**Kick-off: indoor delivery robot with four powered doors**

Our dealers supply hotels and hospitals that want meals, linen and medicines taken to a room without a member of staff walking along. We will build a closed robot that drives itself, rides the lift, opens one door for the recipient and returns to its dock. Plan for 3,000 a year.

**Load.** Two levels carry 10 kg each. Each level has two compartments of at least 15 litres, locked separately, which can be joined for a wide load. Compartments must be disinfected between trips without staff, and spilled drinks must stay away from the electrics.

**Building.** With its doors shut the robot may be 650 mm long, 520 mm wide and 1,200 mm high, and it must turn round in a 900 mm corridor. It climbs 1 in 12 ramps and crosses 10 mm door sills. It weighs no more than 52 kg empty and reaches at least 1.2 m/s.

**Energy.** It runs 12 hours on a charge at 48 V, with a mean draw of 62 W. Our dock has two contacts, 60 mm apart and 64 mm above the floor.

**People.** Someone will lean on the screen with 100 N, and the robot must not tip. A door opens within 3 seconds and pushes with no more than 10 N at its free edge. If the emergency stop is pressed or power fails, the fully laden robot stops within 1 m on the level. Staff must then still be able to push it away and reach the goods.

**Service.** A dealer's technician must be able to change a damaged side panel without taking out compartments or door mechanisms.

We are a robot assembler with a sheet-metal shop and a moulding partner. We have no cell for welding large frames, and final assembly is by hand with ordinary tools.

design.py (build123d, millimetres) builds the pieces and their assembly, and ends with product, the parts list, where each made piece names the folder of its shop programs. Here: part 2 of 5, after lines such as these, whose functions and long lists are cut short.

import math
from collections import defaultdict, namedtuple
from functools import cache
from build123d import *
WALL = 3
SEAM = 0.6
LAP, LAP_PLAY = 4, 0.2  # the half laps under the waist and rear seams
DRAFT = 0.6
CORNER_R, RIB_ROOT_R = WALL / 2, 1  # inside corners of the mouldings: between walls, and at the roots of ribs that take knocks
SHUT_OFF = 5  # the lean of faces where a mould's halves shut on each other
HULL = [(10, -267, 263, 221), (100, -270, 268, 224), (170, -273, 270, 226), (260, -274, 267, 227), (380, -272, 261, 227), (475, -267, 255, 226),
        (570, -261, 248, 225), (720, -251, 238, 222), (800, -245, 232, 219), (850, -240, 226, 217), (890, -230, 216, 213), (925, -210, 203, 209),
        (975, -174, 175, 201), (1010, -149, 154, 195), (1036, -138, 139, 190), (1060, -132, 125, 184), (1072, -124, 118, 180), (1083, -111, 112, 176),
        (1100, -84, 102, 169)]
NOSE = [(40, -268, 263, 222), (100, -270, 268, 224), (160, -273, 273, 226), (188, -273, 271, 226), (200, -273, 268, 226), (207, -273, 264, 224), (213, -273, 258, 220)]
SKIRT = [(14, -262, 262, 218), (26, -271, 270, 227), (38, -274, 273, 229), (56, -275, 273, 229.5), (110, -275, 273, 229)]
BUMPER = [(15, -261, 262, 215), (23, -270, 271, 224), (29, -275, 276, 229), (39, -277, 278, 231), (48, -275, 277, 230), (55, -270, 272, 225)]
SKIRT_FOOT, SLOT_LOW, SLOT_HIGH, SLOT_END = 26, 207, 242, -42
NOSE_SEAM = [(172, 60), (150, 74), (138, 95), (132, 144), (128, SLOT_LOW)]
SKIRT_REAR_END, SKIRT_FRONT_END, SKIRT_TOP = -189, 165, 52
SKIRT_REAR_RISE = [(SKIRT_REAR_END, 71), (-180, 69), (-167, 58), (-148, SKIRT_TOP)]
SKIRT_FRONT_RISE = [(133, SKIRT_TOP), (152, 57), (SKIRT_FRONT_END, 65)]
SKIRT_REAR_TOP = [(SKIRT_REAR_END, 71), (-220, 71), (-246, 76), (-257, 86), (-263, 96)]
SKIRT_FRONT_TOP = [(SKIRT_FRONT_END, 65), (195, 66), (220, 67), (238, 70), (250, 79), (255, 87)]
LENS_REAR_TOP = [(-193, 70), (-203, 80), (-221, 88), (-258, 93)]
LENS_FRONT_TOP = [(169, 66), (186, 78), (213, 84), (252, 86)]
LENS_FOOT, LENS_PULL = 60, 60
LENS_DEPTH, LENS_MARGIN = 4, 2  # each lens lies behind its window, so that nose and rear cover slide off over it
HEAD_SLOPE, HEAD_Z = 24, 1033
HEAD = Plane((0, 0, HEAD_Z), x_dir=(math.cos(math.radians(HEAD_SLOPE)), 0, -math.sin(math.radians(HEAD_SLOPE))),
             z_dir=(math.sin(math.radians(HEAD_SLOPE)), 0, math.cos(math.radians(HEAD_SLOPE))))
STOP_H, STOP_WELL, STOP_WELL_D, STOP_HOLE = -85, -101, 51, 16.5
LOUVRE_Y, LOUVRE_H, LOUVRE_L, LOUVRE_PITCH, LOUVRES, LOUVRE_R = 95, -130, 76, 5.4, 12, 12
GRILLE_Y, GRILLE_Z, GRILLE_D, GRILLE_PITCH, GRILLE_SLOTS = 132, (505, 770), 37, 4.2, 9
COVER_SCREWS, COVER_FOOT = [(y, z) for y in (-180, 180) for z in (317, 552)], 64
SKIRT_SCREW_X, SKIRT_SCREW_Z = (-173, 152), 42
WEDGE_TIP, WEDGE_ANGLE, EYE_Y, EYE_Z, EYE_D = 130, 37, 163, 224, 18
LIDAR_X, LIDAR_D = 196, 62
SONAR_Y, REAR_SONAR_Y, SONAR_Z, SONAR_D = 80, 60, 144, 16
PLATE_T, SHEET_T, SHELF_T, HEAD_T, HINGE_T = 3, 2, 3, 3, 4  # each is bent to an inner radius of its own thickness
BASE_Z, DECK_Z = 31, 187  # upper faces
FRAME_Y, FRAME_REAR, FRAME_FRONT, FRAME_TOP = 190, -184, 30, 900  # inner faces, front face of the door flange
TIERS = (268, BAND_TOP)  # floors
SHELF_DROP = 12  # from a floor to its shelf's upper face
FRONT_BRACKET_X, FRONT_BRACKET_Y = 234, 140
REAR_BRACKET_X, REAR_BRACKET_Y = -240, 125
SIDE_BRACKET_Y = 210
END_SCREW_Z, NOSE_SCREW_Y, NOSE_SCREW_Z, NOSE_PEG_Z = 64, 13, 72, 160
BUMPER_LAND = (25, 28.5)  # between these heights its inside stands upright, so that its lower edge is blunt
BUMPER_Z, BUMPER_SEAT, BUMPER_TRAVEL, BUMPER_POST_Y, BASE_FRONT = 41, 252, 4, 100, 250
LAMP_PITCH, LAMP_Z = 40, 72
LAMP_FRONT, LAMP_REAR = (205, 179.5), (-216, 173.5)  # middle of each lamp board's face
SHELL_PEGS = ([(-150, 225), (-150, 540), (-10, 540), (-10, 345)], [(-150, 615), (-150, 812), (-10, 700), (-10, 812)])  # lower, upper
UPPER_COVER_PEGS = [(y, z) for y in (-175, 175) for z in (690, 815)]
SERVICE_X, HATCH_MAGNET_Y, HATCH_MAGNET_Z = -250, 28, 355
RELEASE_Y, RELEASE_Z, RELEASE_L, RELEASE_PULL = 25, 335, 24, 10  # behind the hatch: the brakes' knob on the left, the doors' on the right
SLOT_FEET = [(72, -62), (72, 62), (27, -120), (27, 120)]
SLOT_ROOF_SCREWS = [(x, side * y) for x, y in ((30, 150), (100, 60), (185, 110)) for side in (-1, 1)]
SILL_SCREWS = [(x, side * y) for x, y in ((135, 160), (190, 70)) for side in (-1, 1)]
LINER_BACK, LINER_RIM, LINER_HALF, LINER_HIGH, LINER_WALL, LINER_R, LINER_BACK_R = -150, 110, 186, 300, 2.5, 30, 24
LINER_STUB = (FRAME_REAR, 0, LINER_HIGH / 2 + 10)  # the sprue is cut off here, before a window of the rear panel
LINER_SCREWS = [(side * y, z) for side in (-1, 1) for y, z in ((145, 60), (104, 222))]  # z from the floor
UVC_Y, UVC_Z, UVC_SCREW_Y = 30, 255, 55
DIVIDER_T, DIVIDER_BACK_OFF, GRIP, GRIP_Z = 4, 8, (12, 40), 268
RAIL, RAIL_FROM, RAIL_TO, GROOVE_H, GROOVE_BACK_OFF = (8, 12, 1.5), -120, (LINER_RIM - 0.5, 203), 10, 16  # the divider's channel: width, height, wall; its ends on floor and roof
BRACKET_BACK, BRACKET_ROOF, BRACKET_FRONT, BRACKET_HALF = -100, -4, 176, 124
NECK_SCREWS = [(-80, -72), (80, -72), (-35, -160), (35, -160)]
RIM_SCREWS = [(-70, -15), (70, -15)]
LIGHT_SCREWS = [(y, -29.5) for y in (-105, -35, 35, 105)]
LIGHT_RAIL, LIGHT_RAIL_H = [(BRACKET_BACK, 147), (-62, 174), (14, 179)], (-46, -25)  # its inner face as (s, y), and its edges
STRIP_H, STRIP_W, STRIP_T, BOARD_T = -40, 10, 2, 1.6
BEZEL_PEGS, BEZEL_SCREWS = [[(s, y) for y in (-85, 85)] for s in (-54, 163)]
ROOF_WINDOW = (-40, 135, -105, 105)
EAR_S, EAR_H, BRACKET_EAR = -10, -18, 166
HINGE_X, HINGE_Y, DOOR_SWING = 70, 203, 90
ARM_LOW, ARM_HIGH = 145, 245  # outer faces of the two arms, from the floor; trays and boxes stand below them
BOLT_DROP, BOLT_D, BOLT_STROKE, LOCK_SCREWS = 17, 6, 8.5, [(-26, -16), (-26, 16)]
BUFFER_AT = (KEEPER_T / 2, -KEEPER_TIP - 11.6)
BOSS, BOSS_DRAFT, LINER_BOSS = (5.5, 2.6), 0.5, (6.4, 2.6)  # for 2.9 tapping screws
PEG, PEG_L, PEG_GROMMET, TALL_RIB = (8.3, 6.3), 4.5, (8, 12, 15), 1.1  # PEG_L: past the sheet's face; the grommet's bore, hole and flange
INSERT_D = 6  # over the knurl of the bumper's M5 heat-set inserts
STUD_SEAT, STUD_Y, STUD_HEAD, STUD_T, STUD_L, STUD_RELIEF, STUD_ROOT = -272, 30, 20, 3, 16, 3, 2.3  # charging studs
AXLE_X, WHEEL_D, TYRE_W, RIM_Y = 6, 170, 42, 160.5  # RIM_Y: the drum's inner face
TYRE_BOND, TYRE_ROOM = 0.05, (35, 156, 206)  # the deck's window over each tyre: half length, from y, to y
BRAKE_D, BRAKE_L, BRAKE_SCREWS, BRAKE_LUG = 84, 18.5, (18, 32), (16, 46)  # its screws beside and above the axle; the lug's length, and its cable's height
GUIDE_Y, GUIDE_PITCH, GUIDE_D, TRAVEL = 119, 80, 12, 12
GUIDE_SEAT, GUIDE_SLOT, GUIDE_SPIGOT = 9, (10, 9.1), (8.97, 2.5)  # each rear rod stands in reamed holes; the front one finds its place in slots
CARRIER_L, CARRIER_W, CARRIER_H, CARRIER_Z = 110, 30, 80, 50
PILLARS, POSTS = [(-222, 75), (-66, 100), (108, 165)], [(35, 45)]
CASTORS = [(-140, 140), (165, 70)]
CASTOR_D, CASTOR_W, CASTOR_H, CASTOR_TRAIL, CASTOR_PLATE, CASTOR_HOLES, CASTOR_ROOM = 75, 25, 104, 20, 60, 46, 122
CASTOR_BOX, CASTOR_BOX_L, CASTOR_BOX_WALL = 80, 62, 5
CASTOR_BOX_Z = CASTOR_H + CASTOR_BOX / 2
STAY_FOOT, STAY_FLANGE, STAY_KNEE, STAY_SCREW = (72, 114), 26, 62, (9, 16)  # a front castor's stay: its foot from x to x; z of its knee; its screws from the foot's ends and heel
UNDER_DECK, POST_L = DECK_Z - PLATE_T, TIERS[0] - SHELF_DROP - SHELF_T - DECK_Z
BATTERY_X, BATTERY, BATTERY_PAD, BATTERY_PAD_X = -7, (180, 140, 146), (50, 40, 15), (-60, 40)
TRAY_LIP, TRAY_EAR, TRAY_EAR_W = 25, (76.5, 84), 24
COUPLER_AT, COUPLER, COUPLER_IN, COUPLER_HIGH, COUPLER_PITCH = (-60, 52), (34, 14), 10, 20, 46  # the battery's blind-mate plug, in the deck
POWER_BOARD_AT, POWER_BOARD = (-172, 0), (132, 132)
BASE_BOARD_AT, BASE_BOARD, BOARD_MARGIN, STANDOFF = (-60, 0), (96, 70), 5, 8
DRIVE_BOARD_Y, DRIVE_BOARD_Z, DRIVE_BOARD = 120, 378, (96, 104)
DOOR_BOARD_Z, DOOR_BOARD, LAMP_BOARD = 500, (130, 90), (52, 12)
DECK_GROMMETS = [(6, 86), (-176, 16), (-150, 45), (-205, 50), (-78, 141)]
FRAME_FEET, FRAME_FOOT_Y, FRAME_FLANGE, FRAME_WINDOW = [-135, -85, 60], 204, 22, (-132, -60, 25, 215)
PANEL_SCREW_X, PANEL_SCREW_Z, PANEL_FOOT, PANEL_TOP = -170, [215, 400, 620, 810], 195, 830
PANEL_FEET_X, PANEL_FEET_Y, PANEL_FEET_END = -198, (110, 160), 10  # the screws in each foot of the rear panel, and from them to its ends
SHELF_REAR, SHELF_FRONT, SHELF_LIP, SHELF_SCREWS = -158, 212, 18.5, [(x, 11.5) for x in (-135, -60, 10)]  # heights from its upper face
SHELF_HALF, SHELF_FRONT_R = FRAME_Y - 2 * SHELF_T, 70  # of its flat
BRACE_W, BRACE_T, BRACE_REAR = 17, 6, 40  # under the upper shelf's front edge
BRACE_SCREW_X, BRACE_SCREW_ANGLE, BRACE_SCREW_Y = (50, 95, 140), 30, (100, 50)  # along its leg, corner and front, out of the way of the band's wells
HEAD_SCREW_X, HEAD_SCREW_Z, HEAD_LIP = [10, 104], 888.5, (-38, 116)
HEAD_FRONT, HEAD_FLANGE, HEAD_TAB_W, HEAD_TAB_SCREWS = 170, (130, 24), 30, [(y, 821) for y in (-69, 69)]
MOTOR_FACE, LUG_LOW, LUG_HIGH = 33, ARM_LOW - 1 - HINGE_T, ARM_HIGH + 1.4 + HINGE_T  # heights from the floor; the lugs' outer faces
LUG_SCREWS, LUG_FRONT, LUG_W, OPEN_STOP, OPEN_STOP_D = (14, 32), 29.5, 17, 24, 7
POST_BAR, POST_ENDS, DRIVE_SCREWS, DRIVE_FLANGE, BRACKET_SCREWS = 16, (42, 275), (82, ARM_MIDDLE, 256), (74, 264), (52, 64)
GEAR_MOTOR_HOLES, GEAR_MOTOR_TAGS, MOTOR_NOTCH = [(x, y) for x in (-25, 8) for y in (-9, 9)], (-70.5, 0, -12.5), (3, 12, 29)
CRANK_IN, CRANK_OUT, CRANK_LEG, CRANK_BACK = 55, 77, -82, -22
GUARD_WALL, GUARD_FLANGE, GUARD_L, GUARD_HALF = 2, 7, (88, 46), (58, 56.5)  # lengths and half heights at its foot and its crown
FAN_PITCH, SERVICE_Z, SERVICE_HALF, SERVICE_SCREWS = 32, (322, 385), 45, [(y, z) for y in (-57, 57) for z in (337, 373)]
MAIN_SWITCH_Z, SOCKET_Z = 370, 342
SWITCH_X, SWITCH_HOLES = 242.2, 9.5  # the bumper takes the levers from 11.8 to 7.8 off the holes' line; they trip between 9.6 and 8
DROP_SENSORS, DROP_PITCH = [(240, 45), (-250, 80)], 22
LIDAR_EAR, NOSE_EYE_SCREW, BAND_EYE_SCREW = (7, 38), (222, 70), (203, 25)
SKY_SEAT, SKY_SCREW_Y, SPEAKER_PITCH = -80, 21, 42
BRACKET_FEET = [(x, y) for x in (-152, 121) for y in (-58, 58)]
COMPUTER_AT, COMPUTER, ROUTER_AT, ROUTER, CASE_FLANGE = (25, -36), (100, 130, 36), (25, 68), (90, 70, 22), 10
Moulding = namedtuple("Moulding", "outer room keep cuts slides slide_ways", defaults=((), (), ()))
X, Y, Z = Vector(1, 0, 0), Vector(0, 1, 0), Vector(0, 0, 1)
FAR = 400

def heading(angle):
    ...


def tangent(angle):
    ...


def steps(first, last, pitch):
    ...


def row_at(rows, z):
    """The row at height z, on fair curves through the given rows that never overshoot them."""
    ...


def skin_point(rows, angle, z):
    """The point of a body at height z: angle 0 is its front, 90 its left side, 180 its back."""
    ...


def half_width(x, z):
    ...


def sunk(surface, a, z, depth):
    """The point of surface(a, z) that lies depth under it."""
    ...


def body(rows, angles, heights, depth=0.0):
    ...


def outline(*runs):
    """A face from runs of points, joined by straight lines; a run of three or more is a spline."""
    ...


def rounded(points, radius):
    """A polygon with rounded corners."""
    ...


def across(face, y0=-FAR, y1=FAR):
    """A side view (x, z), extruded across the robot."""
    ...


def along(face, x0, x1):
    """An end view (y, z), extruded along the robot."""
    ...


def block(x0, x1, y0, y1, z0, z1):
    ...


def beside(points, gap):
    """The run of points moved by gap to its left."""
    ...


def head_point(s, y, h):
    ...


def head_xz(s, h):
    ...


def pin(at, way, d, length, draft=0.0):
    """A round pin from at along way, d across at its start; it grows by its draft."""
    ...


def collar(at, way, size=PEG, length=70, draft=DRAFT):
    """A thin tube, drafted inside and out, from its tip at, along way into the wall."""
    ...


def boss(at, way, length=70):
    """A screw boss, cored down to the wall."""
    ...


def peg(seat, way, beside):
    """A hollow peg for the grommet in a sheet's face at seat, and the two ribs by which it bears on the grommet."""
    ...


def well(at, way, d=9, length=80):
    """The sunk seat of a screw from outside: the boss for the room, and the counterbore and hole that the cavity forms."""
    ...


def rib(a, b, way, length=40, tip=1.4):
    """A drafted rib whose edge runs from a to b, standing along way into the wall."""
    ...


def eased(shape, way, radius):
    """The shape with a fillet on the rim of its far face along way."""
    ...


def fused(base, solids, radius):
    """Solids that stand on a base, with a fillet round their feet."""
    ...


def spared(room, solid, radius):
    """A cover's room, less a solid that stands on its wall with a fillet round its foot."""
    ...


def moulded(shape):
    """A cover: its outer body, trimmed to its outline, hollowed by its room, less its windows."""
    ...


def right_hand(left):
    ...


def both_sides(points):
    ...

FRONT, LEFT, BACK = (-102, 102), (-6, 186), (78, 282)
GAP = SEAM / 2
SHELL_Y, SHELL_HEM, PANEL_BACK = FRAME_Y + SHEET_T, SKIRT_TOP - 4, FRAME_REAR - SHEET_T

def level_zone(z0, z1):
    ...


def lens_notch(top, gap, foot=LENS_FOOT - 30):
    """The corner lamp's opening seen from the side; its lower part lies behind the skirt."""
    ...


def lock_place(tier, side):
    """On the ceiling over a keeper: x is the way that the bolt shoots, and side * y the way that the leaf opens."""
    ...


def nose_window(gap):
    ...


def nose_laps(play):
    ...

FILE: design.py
def lidar_notch():
    return pin((LIDAR_X, 0, 190), Z, LIDAR_D + 2, 60).fuse(Solid.extrude(Pos(0, 0, 190) * outline([(100, -33)], [(LIDAR_X, -31.9)], [(LIDAR_X, 31.9)], [(100, 33)]), Z * 60))


def nose_shape():
    heights = [44, 70, 96, 120, 142, 160, 174, 185, 193, 199, 204, 208, 212]
    under = lambda z, fall: across(outline([(0, 0)], [(FAR, 0)], [(FAR, z - (FAR - 128) * tangent(fall))], [(0, z + 128 * tangent(fall))]))
    outer = body(NOSE, FRONT, heights) & under(SLOT_LOW, DRAFT)
    pegs = [solid for side in (-1, 1) for solid in peg((FRONT_BRACKET_X, side * FRONT_BRACKET_Y, NOSE_PEG_Z), X, Z)]
    wells = [well((FRONT_BRACKET_X, side * NOSE_SCREW_Y, NOSE_SCREW_Z), X, 8.6) for side in (-1, 1)]
    room = eased(body(NOSE, FRONT, heights, WALL) & under(SLOT_LOW - WALL, DRAFT), Z, CORNER_R).cut(*pegs, *[w[0] for w in wells])
    keep = across(outline([(FAR, NOSE_SEAM[0][1])], [(NOSE_SEAM[0][0] + 1, NOSE_SEAM[0][1])] + beside(NOSE_SEAM, -GAP)[1:-1] + [(128 + GAP, SLOT_LOW + 8)], [(FAR, SLOT_LOW + 8)])).cut(lidar_notch())
    stem = NOSE_SCREW_Y + 10  # between the notches it runs down behind the skirt, to its screws
    notches = [across(outline(*lens_notch(LENS_FRONT_TOP, GAP)), y0, y1).fuse(block(LENS_FRONT_TOP[-1][0] - 2, FAR, y0, y1, 30, 84)) for y0, y1 in ((-FAR, -stem), (stem, FAR))]
    sonars = [pin((255, side * SONAR_Y, SONAR_Z), X, SONAR_D, 40) for side in (-1, 1)]
    return Moulding(outer, room, keep.fuse(*nose_laps(-LAP_PLAY / 2)),
                    [*notches, along(nose_window(0), 255, FAR), *sonars, *[w[1] for w in wells]])


def make_nose():
    return moulded(nose_shape())


def lamp_place(front, side):
    """The face of a corner lamp's board: z points out through the lens."""
    x, y = LAMP_FRONT if front else LAMP_REAR
    way = heading(side * (LENS_PULL if front else 180 - LENS_PULL))
    return Plane((x, side * y, LAMP_Z), x_dir=Z.cross(way), z_dir=way)


def lens_shape(front):
    rows, top, lamp = steps(30, 130, 25), LENS_FRONT_TOP if front else LENS_REAR_TOP, lamp_place(front, 1)
    room = body(HULL, LEFT, rows, LENS_DEPTH + WALL).cut(*[boss(lamp.from_local_coords((side * LAMP_PITCH / 2, 0)), lamp.z_dir) for side in (-1, 1)])
    way = 1 if front else -1
    end = top[-1][0] - way * SEAM
    past = Plane((end, half_width(end, top[-1][1]), 0), x_dir=lamp.z_dir.rotate(Axis.Z, -way)) * block(-FAR, FAR, *sorted((0, -way * FAR)), 0, FAR)
    return Moulding(body(HULL, LEFT, rows, LENS_DEPTH), room, across(outline(*lens_notch(top, LENS_MARGIN, LENS_FOOT)), 100).cut(past))


@cache
def make_front_lens_left():
    return moulded(lens_shape(True))


def make_front_lens_right():
    return right_hand(make_front_lens_left())


@cache
def make_rear_lens_left():
    return moulded(lens_shape(False))


def make_rear_lens_right():
    return right_hand(make_rear_lens_left())


SKIRT_ROWS = steps(14, 110, 8)


def side_skirt_shape():
    keep = across(outline(SKIRT_REAR_RISE, SKIRT_FRONT_RISE, [(SKIRT_FRONT_END, SKIRT_FOOT)], [(SKIRT_REAR_END, SKIRT_FOOT)]), 150)
    wells = [well((x, SIDE_BRACKET_Y, SKIRT_SCREW_Z), Y, 8.6) for x in SKIRT_SCREW_X]
    return Moulding(body(SKIRT, LEFT, SKIRT_ROWS), body(SKIRT, LEFT, SKIRT_ROWS, WALL).cut(*[w[0] for w in wells]), keep, [w[1] for w in wells])


@cache
def make_side_skirt_left():
    return moulded(side_skirt_shape())


def make_side_skirt_right():
    return right_hand(make_side_skirt_left())


def rear_skirt_shape():
    top = [(x - SEAM, z) for x, z in SKIRT_REAR_TOP]
    keep = across(outline(top, [(-FAR, 102)], [(-FAR, SKIRT_FOOT)], [(top[0][0], SKIRT_FOOT)]))
    wells = [well((REAR_BRACKET_X, side * REAR_BRACKET_Y, END_SCREW_Z), -X, 8.6) for side in (-1, 1)]
    seats = [pin((STUD_SEAT + 4, side * STUD_Y, END_SCREW_Z), -X, STUD_HEAD + 5, 20, DRAFT) for side in (-1, 1)]
    studs = [pin((STUD_SEAT, side * STUD_Y, END_SCREW_Z), -X, STUD_HEAD + 0.4, 20).fuse(pin((STUD_SEAT + 6, side * STUD_Y, END_SCREW_Z), -X, 6.4, 8)) for side in (-1, 1)]
    room = body(SKIRT, BACK, SKIRT_ROWS, WALL).cut(*[w[0] for w in wells], *seats)
    return Moulding(body(SKIRT, BACK, SKIRT_ROWS), room, keep, [*[w[1] for w in wells], *studs])


def make_rear_skirt():
    return moulded(rear_skirt_shape())


def front_skirt_shape():
    top = [(x + SEAM, z) for x, z in SKIRT_FRONT_TOP]
    keep = across(outline(top, [(FAR, 93)], [(FAR, SKIRT_TOP - 1.5)], [(top[0][0], SKIRT_TOP + 1)]))
    wells = [well((FRONT_BRACKET_X, side * FRONT_BRACKET_Y, END_SCREW_Z), X, 8.6) for side in (-1, 1)]
    return Moulding(body(SKIRT, FRONT, SKIRT_ROWS), body(SKIRT, FRONT, SKIRT_ROWS, WALL).cut(*[w[0] for w in wells]), keep, [w[1] for w in wells])


def make_front_skirt():
    return moulded(front_skirt_shape())


def bumper_shape():
    rows, end = steps(15, 55, 4), SKIRT_FRONT_END + BUMPER_TRAVEL + 1.5
    seats = [pin((BUMPER_SEAT, side * FRONT_BRACKET_Y, BUMPER_Z), X, 2 * INSERT_D, 40, DRAFT).cut(pin((BUMPER_SEAT, side * FRONT_BRACKET_Y, BUMPER_Z), X, INSERT_D - 0.1, 40, -DRAFT)) for side in (-1, 1)]
    posts = [rib((BASE_FRONT + BUMPER_TRAVEL, side * BUMPER_POST_Y, BASE_Z - 2), (BASE_FRONT + BUMPER_TRAVEL, side * BUMPER_POST_Y, BASE_Z + 12), X, tip=2) for side in (-1, 1)]
    stop = rib(*[(BASE_FRONT + BUMPER_TRAVEL, side * (BUMPER_POST_Y + 3), BASE_Z - PLATE_T / 2) for side in (-1, 1)], X, tip=2)  # leads a knock into the base plate's edge
    web = rib(*[(BASE_FRONT + BUMPER_TRAVEL + 3, side * (FRONT_BRACKET_Y - 12), BUMPER_Z) for side in (-1, 1)], X, tip=1.8)
    keep = across(outline([(end, SKIRT_FOOT + 1.5)], [(FAR, SKIRT_FOOT - 1)], [(FAR, SKIRT_TOP)], [(end, SKIRT_TOP - 2.5)]))
    inside = body(BUMPER, FRONT, rows, WALL)
    plan = (inside & level_zone(BUMPER_LAND[1], FAR)).faces().sort_by(Axis.Z)[0]
    room = inside.fuse(Solid.extrude(plan, Z * (BUMPER_LAND[0] - BUMPER_LAND[1])))
    return Moulding(body(BUMPER, FRONT, rows), spared(room, stop.fuse(web, *posts), RIB_ROOT_R).cut(*seats), keep)


def make_bumper():
    return moulded(bumper_shape())


def wedge(back, z, tip_r=30):
    """The V of the lidar slot's wall at height z, moved back square to itself."""
    tip, half = WEDGE_TIP - back / math.cos(math.radians(WEDGE_ANGLE)), 260
    with BuildSketch(Plane.XY.offset(z), mode=Mode.PRIVATE) as sketch:
        Polygon((tip, 0), (tip - half * tangent(WEDGE_ANGLE), half), (-150, half), (-150, -half), (tip - half * tangent(WEDGE_ANGLE), -half), align=None)
        fillet(sketch.vertices().sort_by(Axis.X)[-1], max(tip_r - back, 5))
    return sketch.sketch.face()


def eye_place(side):
    """The face of an infrared eye in the slot's wall: z points out."""
    return Plane((WEDGE_TIP - EYE_Y * tangent(WEDGE_ANGLE), side * EYE_Y, EYE_Z), z_dir=heading(side * WEDGE_ANGLE))


def slot_plan(z, inset, front):
    """The hull's plan, inset, from behind the slot's wall to front."""
    edge = [sunk(lambda a, h: skin_point(HULL, a, h), a, z, inset) for a in steps(-108, 108, 6)]
    plan = Solid.extrude(outline([(p.X, p.Y) for p in edge]), Z * FAR) & block(SLOT_END - 6, front, -FAR, FAR, 0, FAR)
    return plan.cut(Solid.extrude(wedge(22, -1), Z * 2 * FAR))


def slot_floor_shape():
    high, lean = SLOT_HIGH - 0.5, 36 * tangent(DRAFT)
    wall = Solid.make_loft([wedge(0, SLOT_LOW - 1).outer_wire(), wedge(lean, high).outer_wire()], ruled=True)
    wall = wall.cut(Solid.make_loft([wedge(WALL, SLOT_LOW - 2).outer_wire(), wedge(WALL - lean, high + 1).outer_wire()], ruled=True))
    plan = slot_plan(SLOT_LOW, WALL + 0.5, NOSE_SEAM[-1][0] - GAP)
    tongue = block(120, LIDAR_X - 8, -31.4, 31.4, 0, FAR).cut(pin((LIDAR_X, 0, 0), Z, LIDAR_D + 2, FAR))
    outer = level_zone(100, SLOT_LOW).fuse(fused(level_zone(SLOT_LOW - WALL, SLOT_LOW), [wall], CORNER_R) & slot_plan(SLOT_LOW, WALL + 1, FAR))
    feet = [pin((x, y, DECK_Z), Z, 9, 30, DRAFT) for x, y in SLOT_FEET] + [collar((115, side * 110, DECK_Z), Z, (8.3, 5.5), 30) for side in (-1, 1)]
    room = block(-FAR, FAR, -FAR, FAR, 99, SLOT_LOW - WALL).fuse(*nose_laps(LAP_PLAY / 2)).cut(*feet)
    vents = [block(66, 118, side * 200 - 6, side * 200 + 6, 200, 210) for side in (-1, 1)]
    return Moulding(outer, room, plan.fuse(tongue), [*vents, *[pin((x, y, DECK_Z - 1), Z, 4.4, SLOT_LOW - DECK_Z + 2, DRAFT) for x, y in SLOT_FEET]])


def make_slot_floor():
    with BuildPart() as floor:
        add(moulded(slot_floor_shape()))
        with Locations(eye_place(-1), eye_place(1)):
            Cylinder(EYE_D / 2, 12, mode=Mode.SUBTRACT)
    return floor.part


def slot_roof_shape():
    keep = slot_plan(SLOT_HIGH, WALL + 0.5, 122).fuse(slot_plan(SLOT_HIGH, 8, FAR) & block(100, FAR, -FAR, FAR, 0, FAR))
    bosses = [boss((x, y, TIERS[0] - SHELF_DROP - SHELF_T), -Z, 20) for x, y in SLOT_ROOF_SCREWS]
    ribs = [rib((x0, side * y, SLOT_HIGH + 9), (225, side * y, SLOT_HIGH + 9), -Z, 10) for x0, y in ((115, 30), (40, 130)) for side in (-1, 1)]
    return Moulding(block(-FAR, FAR, -FAR, FAR, SLOT_HIGH, 350), block(-FAR, FAR, -FAR, FAR, SLOT_HIGH + WALL, 351).cut(*bosses, *ribs), keep)


def make_slot_roof():
    return moulded(slot_roof_shape())


@cache
def liner_tub(inset):
    """The cargo tub, its floor at z = 0, drafted toward the back."""
    with BuildPart(mode=Mode.PRIVATE) as tub:
        for x in (LINER_BACK + inset, LINER_RIM + 60):
            grow = (x - LINER_RIM) * tangent(DRAFT) - inset
            with BuildSketch(Plane.YZ.offset(x)):
                with Locations((0, LINER_HIGH / 2)):
                    RectangleRounded(2 * (LINER_HALF + grow), LINER_HIGH + 2 * (LINER_WALL + grow), LINER_R + grow)
        loft(ruled=True)
        fillet(tub.faces().sort_by(Axis.X)[0].edges(), LINER_BACK_R - inset)
    return tub.part.solid()


def liner_notches():
    """The doors' arms swing through them."""
    back = HINGE_X + CRANK_BACK - 3
    return [across(outline([(back, z - 5)], [(FAR, z - 11)], [(FAR, z + 11)], [(back, z + 5)])) for z in (ARM_LOW + HINGE_T / 2, ARM_HIGH - HINGE_T / 2)]


def liner_shape():
    bosses = [pin((FRAME_REAR, y, z), X, 13.6, LINER_BACK - FRAME_REAR + 1, DRAFT) for y, z in LINER_SCREWS]
    bosses += [pin((LINER_BACK - 10, side * UVC_SCREW_Y, UVC_Z), X, LINER_BOSS[0], 11, DRAFT) for side in (-1, 1)]
    bosses += [pin(LINER_STUB, X, 4.4, LINER_BACK - LINER_STUB[0] + 1, 1)]
    keep = block(-FAR, LINER_RIM, -FAR, FAR, -FAR, FAR).cut(*liner_notches())
    pilots = [pin((FRAME_REAR - 1, y, z), X, 4.5, WALL + 2) for y, z in LINER_SCREWS] + [pin((LINER_BACK - 10, side * UVC_SCREW_Y, UVC_Z), X, LINER_BOSS[1], 10) for side in (-1, 1)]
    slot = SlotOverall(70, 3, mode=Mode.PRIVATE).face()
    vents = [along(Pos(side * 90, 170 + 8 * k) * slot, LINER_BACK - 2, LINER_BACK + 5) for side in (-1, 1) for k in range(5)]
    windows = [pin((LINER_BACK - 2, side * UVC_Y, UVC_Z), X, 14, 7) for side in (-1, 1)]
    room = liner_tub(LINER_WALL).fuse(*[pin((FRAME_REAR + WALL, y, z), X, 9, 45, DRAFT) for y, z in LINER_SCREWS])
    return Moulding(fused(liner_tub(0), bosses, LINER_WALL / 2), room, keep, pilots + vents + windows)


def make_liner():
    return moulded(liner_shape())


def guard_hood(inset):
    """z stands on the liner's wall, and x = 0 is the liner's rim."""
    crown = LINER_HALF - LINER_WALL - (HINGE_Y - CRANK_OUT) + 2 + GUARD_WALL - inset
    with BuildPart(mode=Mode.PRIVATE) as hood:
        for z, length, half in zip((-1, crown), GUARD_L, GUARD_HALF):
            with BuildSketch(Plane.XY.offset(z)):
                add(window(1.2 * inset - length, 60, inset - half, half - inset, 6 - inset))
        loft(ruled=True)
        fillet(hood.faces().sort_by(Axis.Z)[-1].edges(), 4 - inset)
    return hood.part.solid()


def hinge_guard_shape():
    """It houses a door's arms inside the liner, so that no load can be put in their way"""
    flange = window(-GUARD_L[0] - GUARD_FLANGE, 0, -GUARD_HALF[0] - GUARD_FLANGE, GUARD_HALF[0] + GUARD_FLANGE, 3)
    sheet = lambda z: block(-FAR, FAR, -FAR, FAR, -50, z)
    mouth = across(outline([(0, 0)], [(FAR, 0)], [(FAR, FAR)], [(-FAR * tangent(SHUT_OFF), FAR)]))
    return Moulding(fused(sheet(GUARD_WALL), [guard_hood(0)], GUARD_WALL / 2).cut(mouth), fused(sheet(0), [guard_hood(GUARD_WALL)], 1.5 * GUARD_WALL), upright(flange, -10, FAR))


def make_hinge_guard():
    return moulded(hinge_guard_shape())


def liner_rise(x):
    """How far the liner's floor lies above its rim at x, and its roof below."""
    return (LINER_RIM - x) * tangent(DRAFT)


def grip_at(floor):
    return Vector(round(row_at(HULL, floor + GRIP_Z)[1]) - DIVIDER_BACK_OFF - GRIP[0] - 2, 0, GRIP_Z)


def divider(floor):
    """Cut from sheet to run in the liner's rails, and to the inside of the doors. Its grip stands behind both leaves, so that either one locks it in."""
    back, foot = LINER_BACK + LINER_WALL + 0.5, RAIL[2]
    top = lambda x: (x, LINER_HIGH - RAIL[2] - 0.5 - liner_rise(x))
    front = [round(row_at(HULL, floor + z)[1]) - DIVIDER_BACK_OFF for z in (0, 200, LINER_HIGH)]
    with BuildPart() as plate:
        with BuildSketch(Plane.XZ) as side:
            Polygon((back, foot + liner_rise(back)), (LINER_RIM, foot), (front[0], foot), (front[1], 200), top(front[2]), top(back), align=None)
            fillet(side.vertices().group_by(Axis.X)[0], LINER_BACK_R - LINER_WALL)
            with Locations((grip_at(floor).X, GRIP_Z)):
                Circle(GRIP[0] / 2 + 0.1, mode=Mode.SUBTRACT)
        extrude(amount=DIVIDER_T / 2, both=True)
    return plate.part


def make_divider_grip():
    with BuildPart() as grip:
        Cylinder(GRIP[0] / 2, GRIP[1])
    return grip.part


def divider_rail(length):
    """Its back is z = 0."""
    width, high, wall = RAIL
    with BuildPart() as rail:
        with BuildSketch(Plane.YZ):
            Rectangle(width, high, align=(Align.CENTER, Align.MIN))
            with Locations((0, wall)):
                Rectangle(width - 2 * wall, high, align=(Align.CENTER, Align.MIN), mode=Mode.SUBTRACT)
        extrude(amount=length)
    return rail.part


def make_floor_rail():
    return divider_rail(RAIL_TO[0] - RAIL_FROM)


def make_roof_rail():
    return divider_rail(RAIL_TO[1] - RAIL_FROM)


def make_lower_divider():
    return divider(TIERS[0])


def make_upper_divider():
    return divider(TIERS[1])

# ================================================================ sheet metal
def strip(points, t=SHEET_T, layer=0):
    """The section of a bent strip: points run along one face, and the metal lies on their left. With layer, what lies so thick on its far face."""
    ways = [(Vector(b) - Vector(a)).normalized() for a, b in zip(points, points[1:])]
    pairs = list(zip(ways[:1] + ways, ways + ways[-1:]))
    depths = (t, t + layer) if layer else (0, t)
    faces = [[tuple(Vector(p) + Z.cross(a + b) * (depth / (1 + a.dot(b))))[:2] for p, (a, b) in zip(points, pairs)] for depth in depths]
    left_turns = [a.cross(b).Z > 0 for a, b in pairs[1:-1]]
    with BuildSketch(mode=Mode.PRIVATE) as sketch:
        add(outline(*[[p] for p in faces[0] + faces[1][::-1]]))
        for face, depth in zip(faces, depths):
            for corner, left in zip(face[1:], left_turns):
                fillet(sketch.vertices().sort_by_distance(corner)[0], 2 * t - depth if left else t + depth)
    return sketch.sketch.face()


def upright(face, z0, z1):
    """A plan (x, y), extruded upward."""
    return Solid.extrude(Pos(0, 0, z0) * face, Z * (z1 - z0))


def window(a0, a1, b0, b1, radius=8):
    return rounded([(a0, b0), (a1, b0), (a1, b1), (a0, b1)], radius)


def holes(d, points, way=Z, reach=4.5):
    """Holes through a wall of the part that is being built. A hole of a whole thread size is tapped."""
    add([pin(Vector(p) - Vector(way) * reach, way, d, 2 * reach) for p in points], mode=Mode.SUBTRACT)


Nuts = namedtuple("Nuts", "size points way")  # self-clinching nuts that stand on a sheet at the points, along way
CLINCH = {3: (4.2, 6.3, 1.5), 4: (5.4, 7.9, 2), 5: (6.4, 8.7, 2)}  # hole, body, height


def nut_holes(sets):
    for size, points, way in sets:
        holes(CLINCH[size][0], points, way)


def grid(centre, a, b):
    return [(centre[0] + i * a / 2, centre[1] + k * b / 2) for i in (-1, 1) for k in (-1, 1)]


def at_height(points, z):
    return [(x, y, z) for x, y in points]


def board_holes(centre, size):
    return grid(centre, size[0] - 2 * BOARD_MARGIN, size[1] - 2 * BOARD_MARGIN)


def case_holes(centre, size):
    return grid(centre, size[0] + CASE_FLANGE, size[1] - 14)


def oval_plan(rear, front, half, rear_r, front_r):
    with BuildSketch(mode=Mode.PRIVATE) as sketch:
        with Locations(((rear + front) / 2, 0)):
            Rectangle(front - rear, 2 * half)
        fillet(sketch.vertices().group_by(Axis.X)[0], rear_r)
        fillet(sketch.vertices().group_by(Axis.X)[-1], front_r)
    return sketch.sketch.face()


BEND = 2 * SHEET_T  # how far a bend reaches from the outer face
FOOT_SCREW = 10  # from a small bracket's outer face to the screw in its foot
GUIDES = [(AXLE_X + k * GUIDE_PITCH / 2, GUIDE_Y) for k in (-1, 1)]
DAMPERS = both_sides([(AXLE_X, GUIDE_Y)])
CASTOR_SCREWS = [p for centre in both_sides(CASTORS) for p in grid(centre, CASTOR_HOLES, CASTOR_HOLES)]
STAY_Y = CASTORS[1][1] + CASTOR_BOX / 2
STAY_SCREWS = grid((CASTORS[1][0], CASTOR_BOX_Z), CASTOR_HOLES, CASTOR_HOLES)  # (x, z)
STAY_FOOT_SCREWS = [(x + k * STAY_SCREW[0], STAY_Y + STAY_SCREW[1]) for x, k in zip(STAY_FOOT, (1, -1))]
TRAY_SCREWS, TRAY = both_sides([(BATTERY_X + k * TRAY_EAR[0], TRAY_EAR[1]) for k in (-1, 1)]), [size / 2 + 0.5 + SHEET_T for size in BATTERY[:2]]
FOOT_SCREWS = both_sides([(x, FRAME_FOOT_Y) for x in FRAME_FEET])
PANEL_FOOT_SCREWS = both_sides([(PANEL_FEET_X, y) for y in PANEL_FEET_Y])
FRONT_BRACKET_FOOT, REAR_BRACKET_FOOT = both_sides([(-16, 9.5)]), both_sides([(-14, 7)])
FRONT_BRACKET_SCREWS = both_sides([(FRONT_BRACKET_X + x, FRONT_BRACKET_Y + y) for x, y in FRONT_BRACKET_FOOT])
REAR_BRACKET_SCREWS = both_sides([(REAR_BRACKET_X - x, REAR_BRACKET_Y + y) for x, y in REAR_BRACKET_FOOT])
NOSE_BRACKET_FOOT = both_sides([(-14, NOSE_SCREW_Y)])
NOSE_BRACKET_SCREWS = [(FRONT_BRACKET_X + x, y) for x, y in NOSE_BRACKET_FOOT]
SIDE_BRACKET_SCREWS = both_sides([(x, SIDE_BRACKET_Y - FOOT_SCREW) for x in SKIRT_SCREW_X])
LAMPS = [lamp_place(front, side) for front in (True, False) for side in (-1, 1)]
LAMP_SCREWS = [tuple(lamp.origin - lamp.z_dir * (BOARD_T + FOOT_SCREW))[:2] for lamp in LAMPS]
SWITCH_Y = (-BUMPER_POST_Y + 6, BUMPER_POST_Y + 6)  # each lever's tip lies before a rib of the bumper
SWITCH_SCREWS = [(SWITCH_X, y + k * SWITCH_HOLES / 2) for y in SWITCH_Y for k in (-1, 1)]
DROP_SCREWS = [(x, y + k * DROP_PITCH / 2) for x, y in both_sides(DROP_SENSORS) for k in (-1, 1)]
COUPLER_SCREWS = [(COUPLER_AT[0] + k * COUPLER_PITCH / 2, COUPLER_AT[1]) for k in (-1, 1)]
DECK_SENSOR_SCREWS = both_sides([(LIDAR_X + LIDAR_EAR[0], LIDAR_EAR[1]), NOSE_EYE_SCREW])
PANEL_BOARD_SCREWS = board_holes((0, DOOR_BOARD_Z), DOOR_BOARD) + [p for side in (-1, 1) for p in board_holes((side * DRIVE_BOARD_Y, DRIVE_BOARD_Z), DRIVE_BOARD)]
FAN_SCREWS = [p for y in (-GRILLE_Y, GRILLE_Y) for z in GRILLE_Z for p in grid((y, z), FAN_PITCH, FAN_PITCH)[::3]]
SPEAKER_SCREWS = [p for y in (-LOUVRE_Y, LOUVRE_Y) for p in grid((y, LOUVRE_H), SPEAKER_PITCH, SPEAKER_PITCH)]
HEAD_UNIT_SCREWS = case_holes(COMPUTER_AT, COMPUTER) + case_holes(ROUTER_AT, ROUTER)[::3]


BASE_NUTS = [Nuts(4, at_height(TRAY_SCREWS, BASE_Z), Z)]
DECK_NUTS = [Nuts(4, at_height(FOOT_SCREWS + SLOT_FEET + PANEL_FOOT_SCREWS, UNDER_DECK), -Z)]


def guide_seats(z):
    """For the guide rods' spigots, in the plate that is being built."""
    holes(GUIDE_SEAT, at_height(both_sides(GUIDES[:1]), z))  # H7
    with BuildSketch(Plane.XY.offset(z), mode=Mode.PRIVATE) as slots:
        with Locations(*both_sides(GUIDES[1:])):
            SlotOverall(*GUIDE_SLOT)
    extrude(slots.sketch, amount=-PLATE_T, mode=Mode.SUBTRACT)


def make_base_plate():
    """The battery and both hub motors come out through it, from below."""
    with BuildPart() as plate:
        with BuildSketch(Plane.XY.offset(BASE_Z)):
            add(oval_plan(-260, BASE_FRONT, 218, 120, 115))
            with Locations(*both_sides(CASTORS)):
                Circle(CASTOR_ROOM / 2, mode=Mode.SUBTRACT)
            for side in (-1, 1):
                add(window(CASTORS[0][0], AXLE_X + WHEEL_D / 2 + 3, side * 150, side * 207, 3), mode=Mode.SUBTRACT)
                add(window(AXLE_X - 27.5, AXLE_X + 27.5, side * (GUIDE_Y - 21), side * RIM_Y, 3), mode=Mode.SUBTRACT)
                add(window(AXLE_X - BRAKE_D / 2 - 2, AXLE_X + BRAKE_D / 2 + 2, side * (GUIDE_Y + CARRIER_W / 2 - 1), side * RIM_Y, 3), mode=Mode.SUBTRACT)
            with Locations((BATTERY_X, 0)):
                RectangleRounded(2 * TRAY[0] + 2, 2 * TRAY[1] + 2, 3, mode=Mode.SUBTRACT)
            with Locations(*both_sides(DROP_SENSORS)):
                Circle(5, mode=Mode.SUBTRACT)
        extrude(amount=-PLATE_T)
        guide_seats(BASE_Z)
        holes(6.6, at_height(both_sides(PILLARS), BASE_Z))
        holes(5.5, at_height(both_sides(STAY_FOOT_SCREWS), BASE_Z))
        holes(4.5, at_height(LAMP_SCREWS + FRONT_BRACKET_SCREWS + NOSE_BRACKET_SCREWS + REAR_BRACKET_SCREWS + SIDE_BRACKET_SCREWS, BASE_Z))
        holes(3.4, at_height(DROP_SCREWS, BASE_Z))
        holes(3, at_height(board_holes(POWER_BOARD_AT, POWER_BOARD), BASE_Z))
        holes(2, at_height(SWITCH_SCREWS, BASE_Z))
        nut_holes(BASE_NUTS)
    return plate.part


def make_deck():
    with BuildPart() as deck:
        with BuildSketch(Plane.XY.offset(DECK_Z)):
            add(oval_plan(-240, 238, 214, 110, 120))
            with Locations(*both_sides(DECK_GROMMETS)):
                Circle(10, mode=Mode.SUBTRACT)
            add(window(84, 128, -38, 38), mode=Mode.SUBTRACT)
            add([window(AXLE_X - TYRE_ROOM[0], AXLE_X + TYRE_ROOM[0], side * TYRE_ROOM[1], side * TYRE_ROOM[2], 4) for side in (-1, 1)], mode=Mode.SUBTRACT)
            with Locations(COUPLER_AT):
                RectangleRounded(COUPLER[0] + 0.6, COUPLER[1] + 0.6, 2, mode=Mode.SUBTRACT)
        extrude(amount=-PLATE_T)
        guide_seats(DECK_Z)
        holes(6.6, at_height(both_sides(PILLARS + POSTS), DECK_Z))
        holes(5.5, at_height(CASTOR_SCREWS, DECK_Z))
        holes(4.5, at_height(DAMPERS, DECK_Z))
        holes(3.4, at_height(DECK_SENSOR_SCREWS, DECK_Z))
        holes(3, at_height(board_holes(BASE_BOARD_AT, BASE_BOARD) + COUPLER_SCREWS, DECK_Z))
        nut_holes(DECK_NUTS)
    return deck.part


def make_castor_box():
    with BuildPart() as box:
        with BuildSketch(Plane.YZ):
            RectangleRounded(CASTOR_BOX, CASTOR_BOX, 2 * CASTOR_BOX_WALL)
            RectangleRounded(CASTOR_BOX - 2 * CASTOR_BOX_WALL, CASTOR_BOX - 2 * CASTOR_BOX_WALL, CASTOR_BOX_WALL, mode=Mode.SUBTRACT)
        extrude(amount=CASTOR_BOX_L / 2, both=True)
        with GridLocations(CASTOR_HOLES, CASTOR_HOLES, 2, 2):
            Hole(2.5)  # M5
        holes(5, [(x, CASTOR_BOX / 2, z) for x, z in grid((0, 0), CASTOR_HOLES, CASTOR_HOLES)], Y, CASTOR_BOX_WALL + 1)  # for a stay
    return box.part


def stay_nuts(side):
    return [Nuts(5, [(x, side * y, BASE_Z + PLATE_T) for x, y in STAY_FOOT_SCREWS], Z)]


@cache
def make_castor_stay_left():
    """It ties a front castor's box to the base plate, behind the castor's swing, and takes the blow of a sill off the deck."""
    (rear, front), bend = STAY_FOOT, BASE_Z + 2 * PLATE_T
    (x0, z0), *_, (x1, z1) = grid((CASTORS[1][0], CASTOR_BOX_Z), CASTOR_BOX_L, CASTOR_BOX_L)
    with BuildPart() as stay:
        with BuildSketch(Plane.XZ.offset(-STAY_Y)) as web:
            Polygon((rear, bend), (front, bend), (front, STAY_KNEE), (x1, z0), (x1, z1), (x0, z1), (rear, STAY_KNEE), align=None)
            fillet(web.vertices().sort_by(Axis.Y)[2:], 8)
        extrude(amount=-PLATE_T)
        add(along(strip([(STAY_Y, bend + 4), (STAY_Y, BASE_Z), (STAY_Y + STAY_FLANGE, BASE_Z)], PLATE_T), rear, front))
        holes(5.5, [(x, STAY_Y, z) for x, z in STAY_SCREWS], Y)
        nut_holes(stay_nuts(1))
    return stay.part


def make_castor_stay_right():
    return right_hand(make_castor_stay_left())


def make_battery_tray():
    """Its underside is z = 0. Four lips hold the battery; four ears are screwed under the base plate."""
    channel = lambda half: strip([(-half, TRAY_LIP), (-half, 0), (half, 0), (half, TRAY_LIP)])
    with BuildPart() as tray:
        with BuildSketch():
            Rectangle(2 * (TRAY[0] - BEND), 2 * (TRAY[1] - BEND))
            with GridLocations(2 * TRAY_EAR[0], 0, 2, 1):
                RectangleRounded(TRAY_EAR_W, 2 * (TRAY_EAR[1] + 8), 3)
        extrude(amount=SHEET_T)
        add([across(channel(TRAY[0]), -50, 50), along(channel(TRAY[1]), -58, 58)])
        add(upright(window(-60, 60, -45, 45), -1, 5), mode=Mode.SUBTRACT)
        holes(4.5, [(x - BATTERY_X, y, 0) for x, y in TRAY_SCREWS])
    return tray.part


def angle_strip(foot, high, width):
    """An angle whose upright has its outer face at x = 0 and whose foot points to -x."""
    return across(strip([(-foot, 0), (0, 0), (0, high)]), -width / 2, width / 2)


def angle_nuts(foot, heights=()):
    return [Nuts(4, at_height(foot, SHEET_T), Z), *[Nuts(4, [(-SHEET_T, 0, z - BASE_Z)], -X) for z in heights]]


FRONT_BRACKET_NUTS, REAR_BRACKET_NUTS = angle_nuts(FRONT_BRACKET_FOOT, [END_SCREW_Z]), angle_nuts(REAR_BRACKET_FOOT, [END_SCREW_Z])
NOSE_BRACKET_NUTS = [*angle_nuts(NOSE_BRACKET_FOOT), Nuts(4, [(-SHEET_T, side * NOSE_SCREW_Y, NOSE_SCREW_Z - BASE_Z) for side in (-1, 1)], -X)]
SIDE_BRACKET_NUTS, LAMP_BRACKET_NUTS = angle_nuts([(-FOOT_SCREW, 0)], [SKIRT_SCREW_Z]), angle_nuts([(-FOOT_SCREW, 0)])


def make_front_bracket():
    with BuildPart() as bracket:
        add(angle_strip(24, NOSE_PEG_Z + 12 - BASE_Z, 32))
        holes(PEG_GROMMET[1], [(0, 0, NOSE_PEG_Z - BASE_Z)], X)
        holes(6.3, [(0, 0, BUMPER_Z - BASE_Z)], X)
        nut_holes(FRONT_BRACKET_NUTS)
    return bracket.part


def make_nose_bracket():
    with BuildPart() as bracket:
        add(angle_strip(22, NOSE_SCREW_Z + 9 - BASE_Z, 2 * NOSE_SCREW_Y + 16))
        nut_holes(NOSE_BRACKET_NUTS)
    return bracket.part


def make_rear_bracket():
    with BuildPart() as bracket:
        add(angle_strip(22, END_SCREW_Z + 9 - BASE_Z, 28))
        nut_holes(REAR_BRACKET_NUTS)
    return bracket.part


def make_side_bracket():
    with BuildPart() as bracket:
        add(angle_strip(17, SKIRT_SCREW_Z + 7 - BASE_Z, 14))
        nut_holes(SIDE_BRACKET_NUTS)
    return bracket.part


def make_lamp_bracket():
    high = LAMP_Z - BASE_Z
    with BuildPart() as bracket:
        add(angle_strip(17, high, 18))
        add(along(window(-LAMP_BOARD[0] / 2, LAMP_BOARD[0] / 2, high - 6, high + 6, 2), -SHEET_T, 0))
        holes(3.4, [(0, k * LAMP_PITCH / 2, high) for k in (-1, 1)], X)
        nut_holes(LAMP_BRACKET_NUTS)
    return bracket.part


def side_frame_nuts(side):
    wall = [(PANEL_SCREW_X, z) for z in PANEL_SCREW_Z] + [(x, floor - SHELF_DROP + z) for x, z in SHELF_SCREWS for floor in TIERS] + [(x, HEAD_SCREW_Z) for x in HEAD_SCREW_X]
    return [Nuts(4, [(x, side * SHELL_Y, z) for x, z in wall], Y * side)]


@cache
def make_side_frame_left():
    edge, foot, throat, (notch, low, high) = FRAME_FRONT - BEND, DECK_Z + BEND, SLOT_END - 18, MOTOR_NOTCH
    notches = [p for floor in TIERS for p in ((edge, floor + low), (notch, floor + low), (notch, floor + high), (edge, floor + high))]
    profile = [(FRAME_REAR + 2, foot), (112, foot), (112, SLOT_LOW - 4), (throat, SLOT_LOW - 4), (throat, SLOT_HIGH + 4), (edge, SLOT_HIGH + 4), *notches,
               (edge, FRAME_TOP - 42), (HEAD_LIP[1], HEAD_SCREW_Z - 10), (HEAD_LIP[1], FRAME_TOP), (-50, FRAME_TOP), (-100, PANEL_TOP), (FRAME_REAR + 2, PANEL_TOP)]
    with BuildPart() as frame:
        with BuildSketch(Plane.XZ.offset(-FRAME_Y)):
            Polygon(*profile, align=None)
            add([Pos(0, floor) * window(*FRAME_WINDOW, 15) for floor in TIERS], mode=Mode.SUBTRACT)
        extrude(amount=-SHEET_T)
        for x0, x1 in ((FRAME_FEET[0] - 12, AXLE_X - TYRE_ROOM[0]), (AXLE_X + TYRE_ROOM[0], FRAME_FEET[-1] + 12)):  # its feet, behind and before the tyre
            add(along(strip([(FRAME_Y, foot + 4), (FRAME_Y, DECK_Z), (FRAME_Y + FRAME_FLANGE, DECK_Z)]), x0, x1))
        for floor in TIERS:  # the flanges that carry the door drives
            add(upright(strip([(edge - 4, FRAME_Y), (FRAME_FRONT, FRAME_Y), (FRAME_FRONT, HINGE_Y + POST_BAR / 2)]), *[floor + z for z in DRIVE_FLANGE]))
            holes(5.5, [(FRAME_FRONT, HINGE_Y, floor + z) for z in DRIVE_SCREWS], X)
        holes(4.5, [(x, FRAME_FOOT_Y, DECK_Z) for x in FRAME_FEET])
        holes(PEG_GROMMET[1], [(x, FRAME_Y, z) for pegs in SHELL_PEGS for x, z in pegs], Y)
        nut_holes(side_frame_nuts(1))
    return frame.part


def make_side_frame_right():
    return right_hand(make_side_frame_left())


def on_panel(points, x=FRAME_REAR):
    return [(x, y, z) for y, z in points]


PANEL_NUTS = [Nuts(4, on_panel(COVER_SCREWS + SERVICE_SCREWS), X), Nuts(3, on_panel(FAN_SCREWS + PANEL_BOARD_SCREWS), X),
              Nuts(4, on_panel([(y, floor + z) for floor in TIERS for y, z in LINER_SCREWS] + HEAD_TAB_SCREWS, PANEL_BACK), -X)]


def make_rear_panel():
    """It stands on the deck with a foot behind each rear castor's box, and takes the blow of a sill off the deck."""
    lip, windows = PANEL_SCREW_X + 8, ((150, 212, 298), (62, 395, 447), (98, 555, 700), (98, 736, 806))
    foot = strip([(FRAME_REAR - FRAME_FLANGE, DECK_Z), (FRAME_REAR, DECK_Z), (FRAME_REAR, PANEL_FOOT)])
    inner, outer = PANEL_FEET_Y[0] - PANEL_FEET_END, PANEL_FEET_Y[1] + PANEL_FEET_END
    with BuildPart() as panel:
        add(upright(strip([(lip, FRAME_Y), (PANEL_BACK, FRAME_Y), (PANEL_BACK, -FRAME_Y), (lip, -FRAME_Y)]), PANEL_FOOT, PANEL_TOP))
        add([across(foot, inner, outer), across(foot, -outer, -inner)])
        holes(4.5, at_height(PANEL_FOOT_SCREWS, DECK_Z))
        add([along(window(-half, half, z0, z1, 15), PANEL_BACK - 1, FRAME_REAR + 1) for half, z0, z1 in windows], mode=Mode.SUBTRACT)
        holes(36, on_panel((y, z) for y in (-GRILLE_Y, GRILLE_Y) for z in GRILLE_Z), X)
        holes(PEG_GROMMET[1], on_panel(UPPER_COVER_PEGS), X)
        holes(16, on_panel((side * RELEASE_Y, RELEASE_Z) for side in (-1, 1)), X)
        holes(4.5, [(PANEL_SCREW_X, side * FRAME_Y, z) for side in (-1, 1) for z in PANEL_SCREW_Z], Y)
        nut_holes(PANEL_NUTS)
    return panel.part


def make_service_bracket():
    back, foot = PANEL_BACK, SERVICE_SCREWS[-1][0] + 8
    with BuildPart() as bracket:
        add(upright(strip([(back, -foot), (back, -SERVICE_HALF + SHEET_T), (SERVICE_X + SHEET_T, -SERVICE_HALF + SHEET_T), (SERVICE_X + SHEET_T, SERVICE_HALF - SHEET_T),
                           (back, SERVICE_HALF - SHEET_T), (back, foot)]), *SERVICE_Z))
        add(block(SERVICE_X - 1, SERVICE_X + 3, -9.6, 9.6, MAIN_SWITCH_Z - 6.45, MAIN_SWITCH_Z + 6.45), mode=Mode.SUBTRACT)  # for a 19 x 12.7 rocker switch
        holes(16.2, [(SERVICE_X, 0, SOCKET_Z)], X)  # for a GX16 socket
        holes(16.2, [(SERVICE_X, side * RELEASE_Y, RELEASE_Z) for side in (-1, 1)], X)
        holes(4.5, [(back, y, z) for y, z in SERVICE_SCREWS], X)
    return bracket.part


def lock_nuts(tier, top):
    """For a tier's two locks and their buffers, on top of its ceiling."""
    plan = lambda points: at_height([tuple(lock_place(tier, side).from_local_coords((t, side * n)))[:2] for side in (-1, 1) for t, n in points], top)
    return [Nuts(4, plan(LOCK_SCREWS), Z), Nuts(5, plan([BUFFER_AT]), Z)]


SHELF_NUTS = [Nuts(4, at_height(SILL_SCREWS, -SHELF_T), -Z)]
UPPER_SHELF_NUTS = [*SHELF_NUTS, Nuts(3, at_height(both_sides([BAND_EYE_SCREW]), -SHELF_T), -Z), *lock_nuts(0, 0)]
BRACE_CORNER = Vector(SHELF_FRONT - SHELF_FRONT_R, SHELF_HALF - SHELF_FRONT_R) + heading(BRACE_SCREW_ANGLE) * (SHELF_FRONT_R - BRACE_W / 2)
BRACE_SCREWS = both_sides([*[(x, SHELF_HALF - BRACE_W / 2) for x in BRACE_SCREW_X], (BRACE_CORNER.X, BRACE_CORNER.Y), *[(SHELF_FRONT - BRACE_W / 2, y) for y in BRACE_SCREW_Y]])
HEAD_SEAT = FRAME_TOP + HEAD_T
HEAD_PLATE_NUTS = [*lock_nuts(1, HEAD_SEAT), Nuts(3, at_height(HEAD_UNIT_SCREWS, FRAME_TOP), -Z)]
HEAD_BRACKET_NUTS = [Nuts(4, at_height(BRACKET_FEET, HEAD_SEAT + SHEET_T), Z), Nuts(3, [head_point(BRACKET_BACK, y, h) for y, h in SPEAKER_SCREWS], -HEAD.x_dir)]


def make_shelf():
    """Its upper face is z = 0. Both tiers have the same shelf."""
    with BuildPart() as shelf:
        add(upright(oval_plan(SHELF_REAR, SHELF_FRONT, SHELF_HALF, 4, SHELF_FRONT_R), -SHELF_T, 0))
        add(along(strip([(-FRAME_Y, SHELF_LIP), (-FRAME_Y, -SHELF_T), (FRAME_Y, -SHELF_T), (FRAME_Y, SHELF_LIP)], SHELF_T), SHELF_REAR + 10, LINER_RIM - 6))
        holes(6.6, at_height(both_sides(POSTS), 0))
        holes(3.4, at_height(SLOT_ROOF_SCREWS, 0))
        holes(4.5, [(x, side * FRAME_Y, z) for x, z in SHELF_SCREWS for side in (-1, 1)], Y)
        holes(4.5, at_height(BRACE_SCREWS, 0))
        nut_holes(UPPER_SHELF_NUTS)
    return shelf.part


def make_shelf_brace():
    """Its upper face is z = 0. It stiffens the upper shelf's front edge, so that a load leaves the band clear of the lower doors."""
    with BuildPart() as brace:
        with BuildSketch() as plan:
            add(oval_plan(BRACE_REAR, SHELF_FRONT, SHELF_HALF, 2, SHELF_FRONT_R))
            add(oval_plan(0, SHELF_FRONT - BRACE_W, SHELF_HALF - BRACE_W, 2, SHELF_FRONT_R - BRACE_W), mode=Mode.SUBTRACT)
            fillet(plan.vertices().group_by(Axis.X)[0].sort_by(Axis.Y)[1:3], 2)
        extrude(amount=-BRACE_T)
        holes(4, at_height(BRACE_SCREWS, -BRACE_T / 2))
        holes(7.5, at_height(both_sides([BAND_EYE_SCREW]), -BRACE_T / 2))  # round the camera's nuts
    return brace.part


def make_head_plate():
    """Its side lips and two rear legs are screwed to the frame; a flange stiffens its front edge, over the locks."""
    top, lip, bend = HEAD_SEAT, HEAD_SCREW_Z - 7, 2 * HEAD_T
    with BuildPart() as plate:
        add(upright(oval_plan(-172, HEAD_FRONT - bend, FRAME_Y - bend, 85, HEAD_FRONT - bend - HEAD_LIP[1] - 2), FRAME_TOP, top))
        add(along(strip([(FRAME_Y, lip), (FRAME_Y, top), (-FRAME_Y, top), (-FRAME_Y, lip)], HEAD_T), *HEAD_LIP))
        add(across(strip([(HEAD_FRONT - 20, FRAME_TOP), (HEAD_FRONT, FRAME_TOP), (HEAD_FRONT, top + HEAD_FLANGE[1])], HEAD_T), -HEAD_FLANGE[0], HEAD_FLANGE[0]))
        add([across(strip([(FRAME_REAR + 20, top), (FRAME_REAR, top), (FRAME_REAR, z - 9)], HEAD_T), y - HEAD_TAB_W / 2, y + HEAD_TAB_W / 2) for y, z in HEAD_TAB_SCREWS])
        add(upright(window(-200, -135, -36, 36), FRAME_TOP - 1, top + 1), mode=Mode.SUBTRACT)  # the harness's way
        holes(12, [(p.X - (p.Z - FRAME_TOP - HEAD_T / 2) * tangent(HEAD_SLOPE), p.Y, top) for p in (head_point(s, y, 0) for s, y in BEZEL_SCREWS)])  # a driver's way to the bezel's screws
        holes(4.5, at_height(BRACKET_FEET, top))
        holes(4.5, [(x, side * FRAME_Y, HEAD_SCREW_Z) for x in HEAD_SCREW_X for side in (-1, 1)], Y)
        holes(4.5, on_panel(HEAD_TAB_SCREWS), X)
        nut_holes(HEAD_PLATE_NUTS)
    return plate.part


def make_head_bracket():
    seat = HEAD_SEAT
    heel = lambda s: (head_xz(s, 0)[0] - (head_xz(s, 0)[1] - seat) * tangent(HEAD_SLOPE), seat)  # where a wall square to the top meets the head plate
    rear, front = heel(BRACKET_BACK), heel(BRACKET_FRONT)
    section = strip([(front[0] - 24, seat), front, head_xz(BRACKET_FRONT, BRACKET_ROOF), head_xz(BRACKET_BACK, BRACKET_ROOF), rear, (rear[0] + 26, seat)])
    ear = strip([(BRACKET_EAR, EAR_H - 10), (BRACKET_EAR, BRACKET_ROOF), (-BRACKET_EAR, BRACKET_ROOF), (-BRACKET_EAR, EAR_H - 10)])
    on_back = lambda points: [head_point(BRACKET_BACK, y, h) for y, h in points]
    on_roof = lambda points: [head_point(s, y, BRACKET_ROOF) for s, y in points]
    with BuildPart() as bracket:
        add(across(section, -BRACKET_HALF, BRACKET_HALF))
        add(HEAD * along(ear, EAR_S - 12, EAR_S + 12))
        rear_h, front_h = (HEAD.to_local_coords(Vector(x, 0, z)).Z for x, z in (rear, front))
        add([HEAD * block(BRACKET_BACK - 5, BRACKET_BACK + 40, y0, y1, -FAR, rear_h + 20) for y0, y1 in ((-FAR, -72), (-44, 44), (72, FAR))], mode=Mode.SUBTRACT)
        add([HEAD * block(BRACKET_FRONT - 40, BRACKET_FRONT + 5, y0, y1, -FAR, front_h + 8) for y0, y1 in ((-FAR, -72), (72, FAR))], mode=Mode.SUBTRACT)
        add(HEAD * upright(window(*ROOF_WINDOW), BRACKET_ROOF - 4, BRACKET_ROOF + 1), mode=Mode.SUBTRACT)  # computer and router come out through it
        add(HEAD * along(window(-80, 80, front_h + 18, BRACKET_ROOF - 14), BRACKET_FRONT - 4, BRACKET_FRONT + 1), mode=Mode.SUBTRACT)
        holes(STOP_WELL_D + 8, on_back([(0, STOP_H)]), HEAD.x_dir)
        holes(40, on_back((y, LOUVRE_H) for y in (-LOUVRE_Y, LOUVRE_Y)), HEAD.x_dir)
        holes(3.4, on_back(NECK_SCREWS + RIM_SCREWS + LIGHT_SCREWS), HEAD.x_dir)
        holes(3.4, on_roof(BEZEL_SCREWS), HEAD.z_dir)
        holes(PEG_GROMMET[1], on_roof(BEZEL_PEGS), HEAD.z_dir)
        holes(3.4, on_roof(both_sides([(SKY_SEAT, SKY_SCREW_Y)])), HEAD.z_dir)
        holes(10, on_roof([(SKY_SEAT, 0)]), HEAD.z_dir)
        holes(PEG_GROMMET[1], [head_point(EAR_S, side * BRACKET_EAR, EAR_H) for side in (-1, 1)], Y)
        nut_holes(HEAD_BRACKET_NUTS)
    return bracket.part


def light_run():
    return [(s, -y) for s, y in LIGHT_RAIL[::-1]] + LIGHT_RAIL


def make_light_rail():
    """In the head's frame. It carries the LED strip round the inside of the light bar, to both its tips, and spreads its heat."""
    with BuildPart() as rail:
        add(upright(strip(light_run()), *LIGHT_RAIL_H))
        holes(3.4, [(BRACKET_BACK, y, h) for y, h in LIGHT_SCREWS], X)
    return rail.part


# ================================================================ door drives: the hinge's axis is z, the tier's floor z = 0
POST_X = FRAME_FRONT - HINGE_X
POST_FRONT, BRACKET_X = POST_X + POST_BAR, POST_X - HINGE_T
LUG_SCREW_Z = [z for k in LUG_SCREWS for z in (LUG_LOW + k, LUG_HIGH - k)]
SUNK_HEAD = (11.2, 3.1)  # ISO 10642 M5
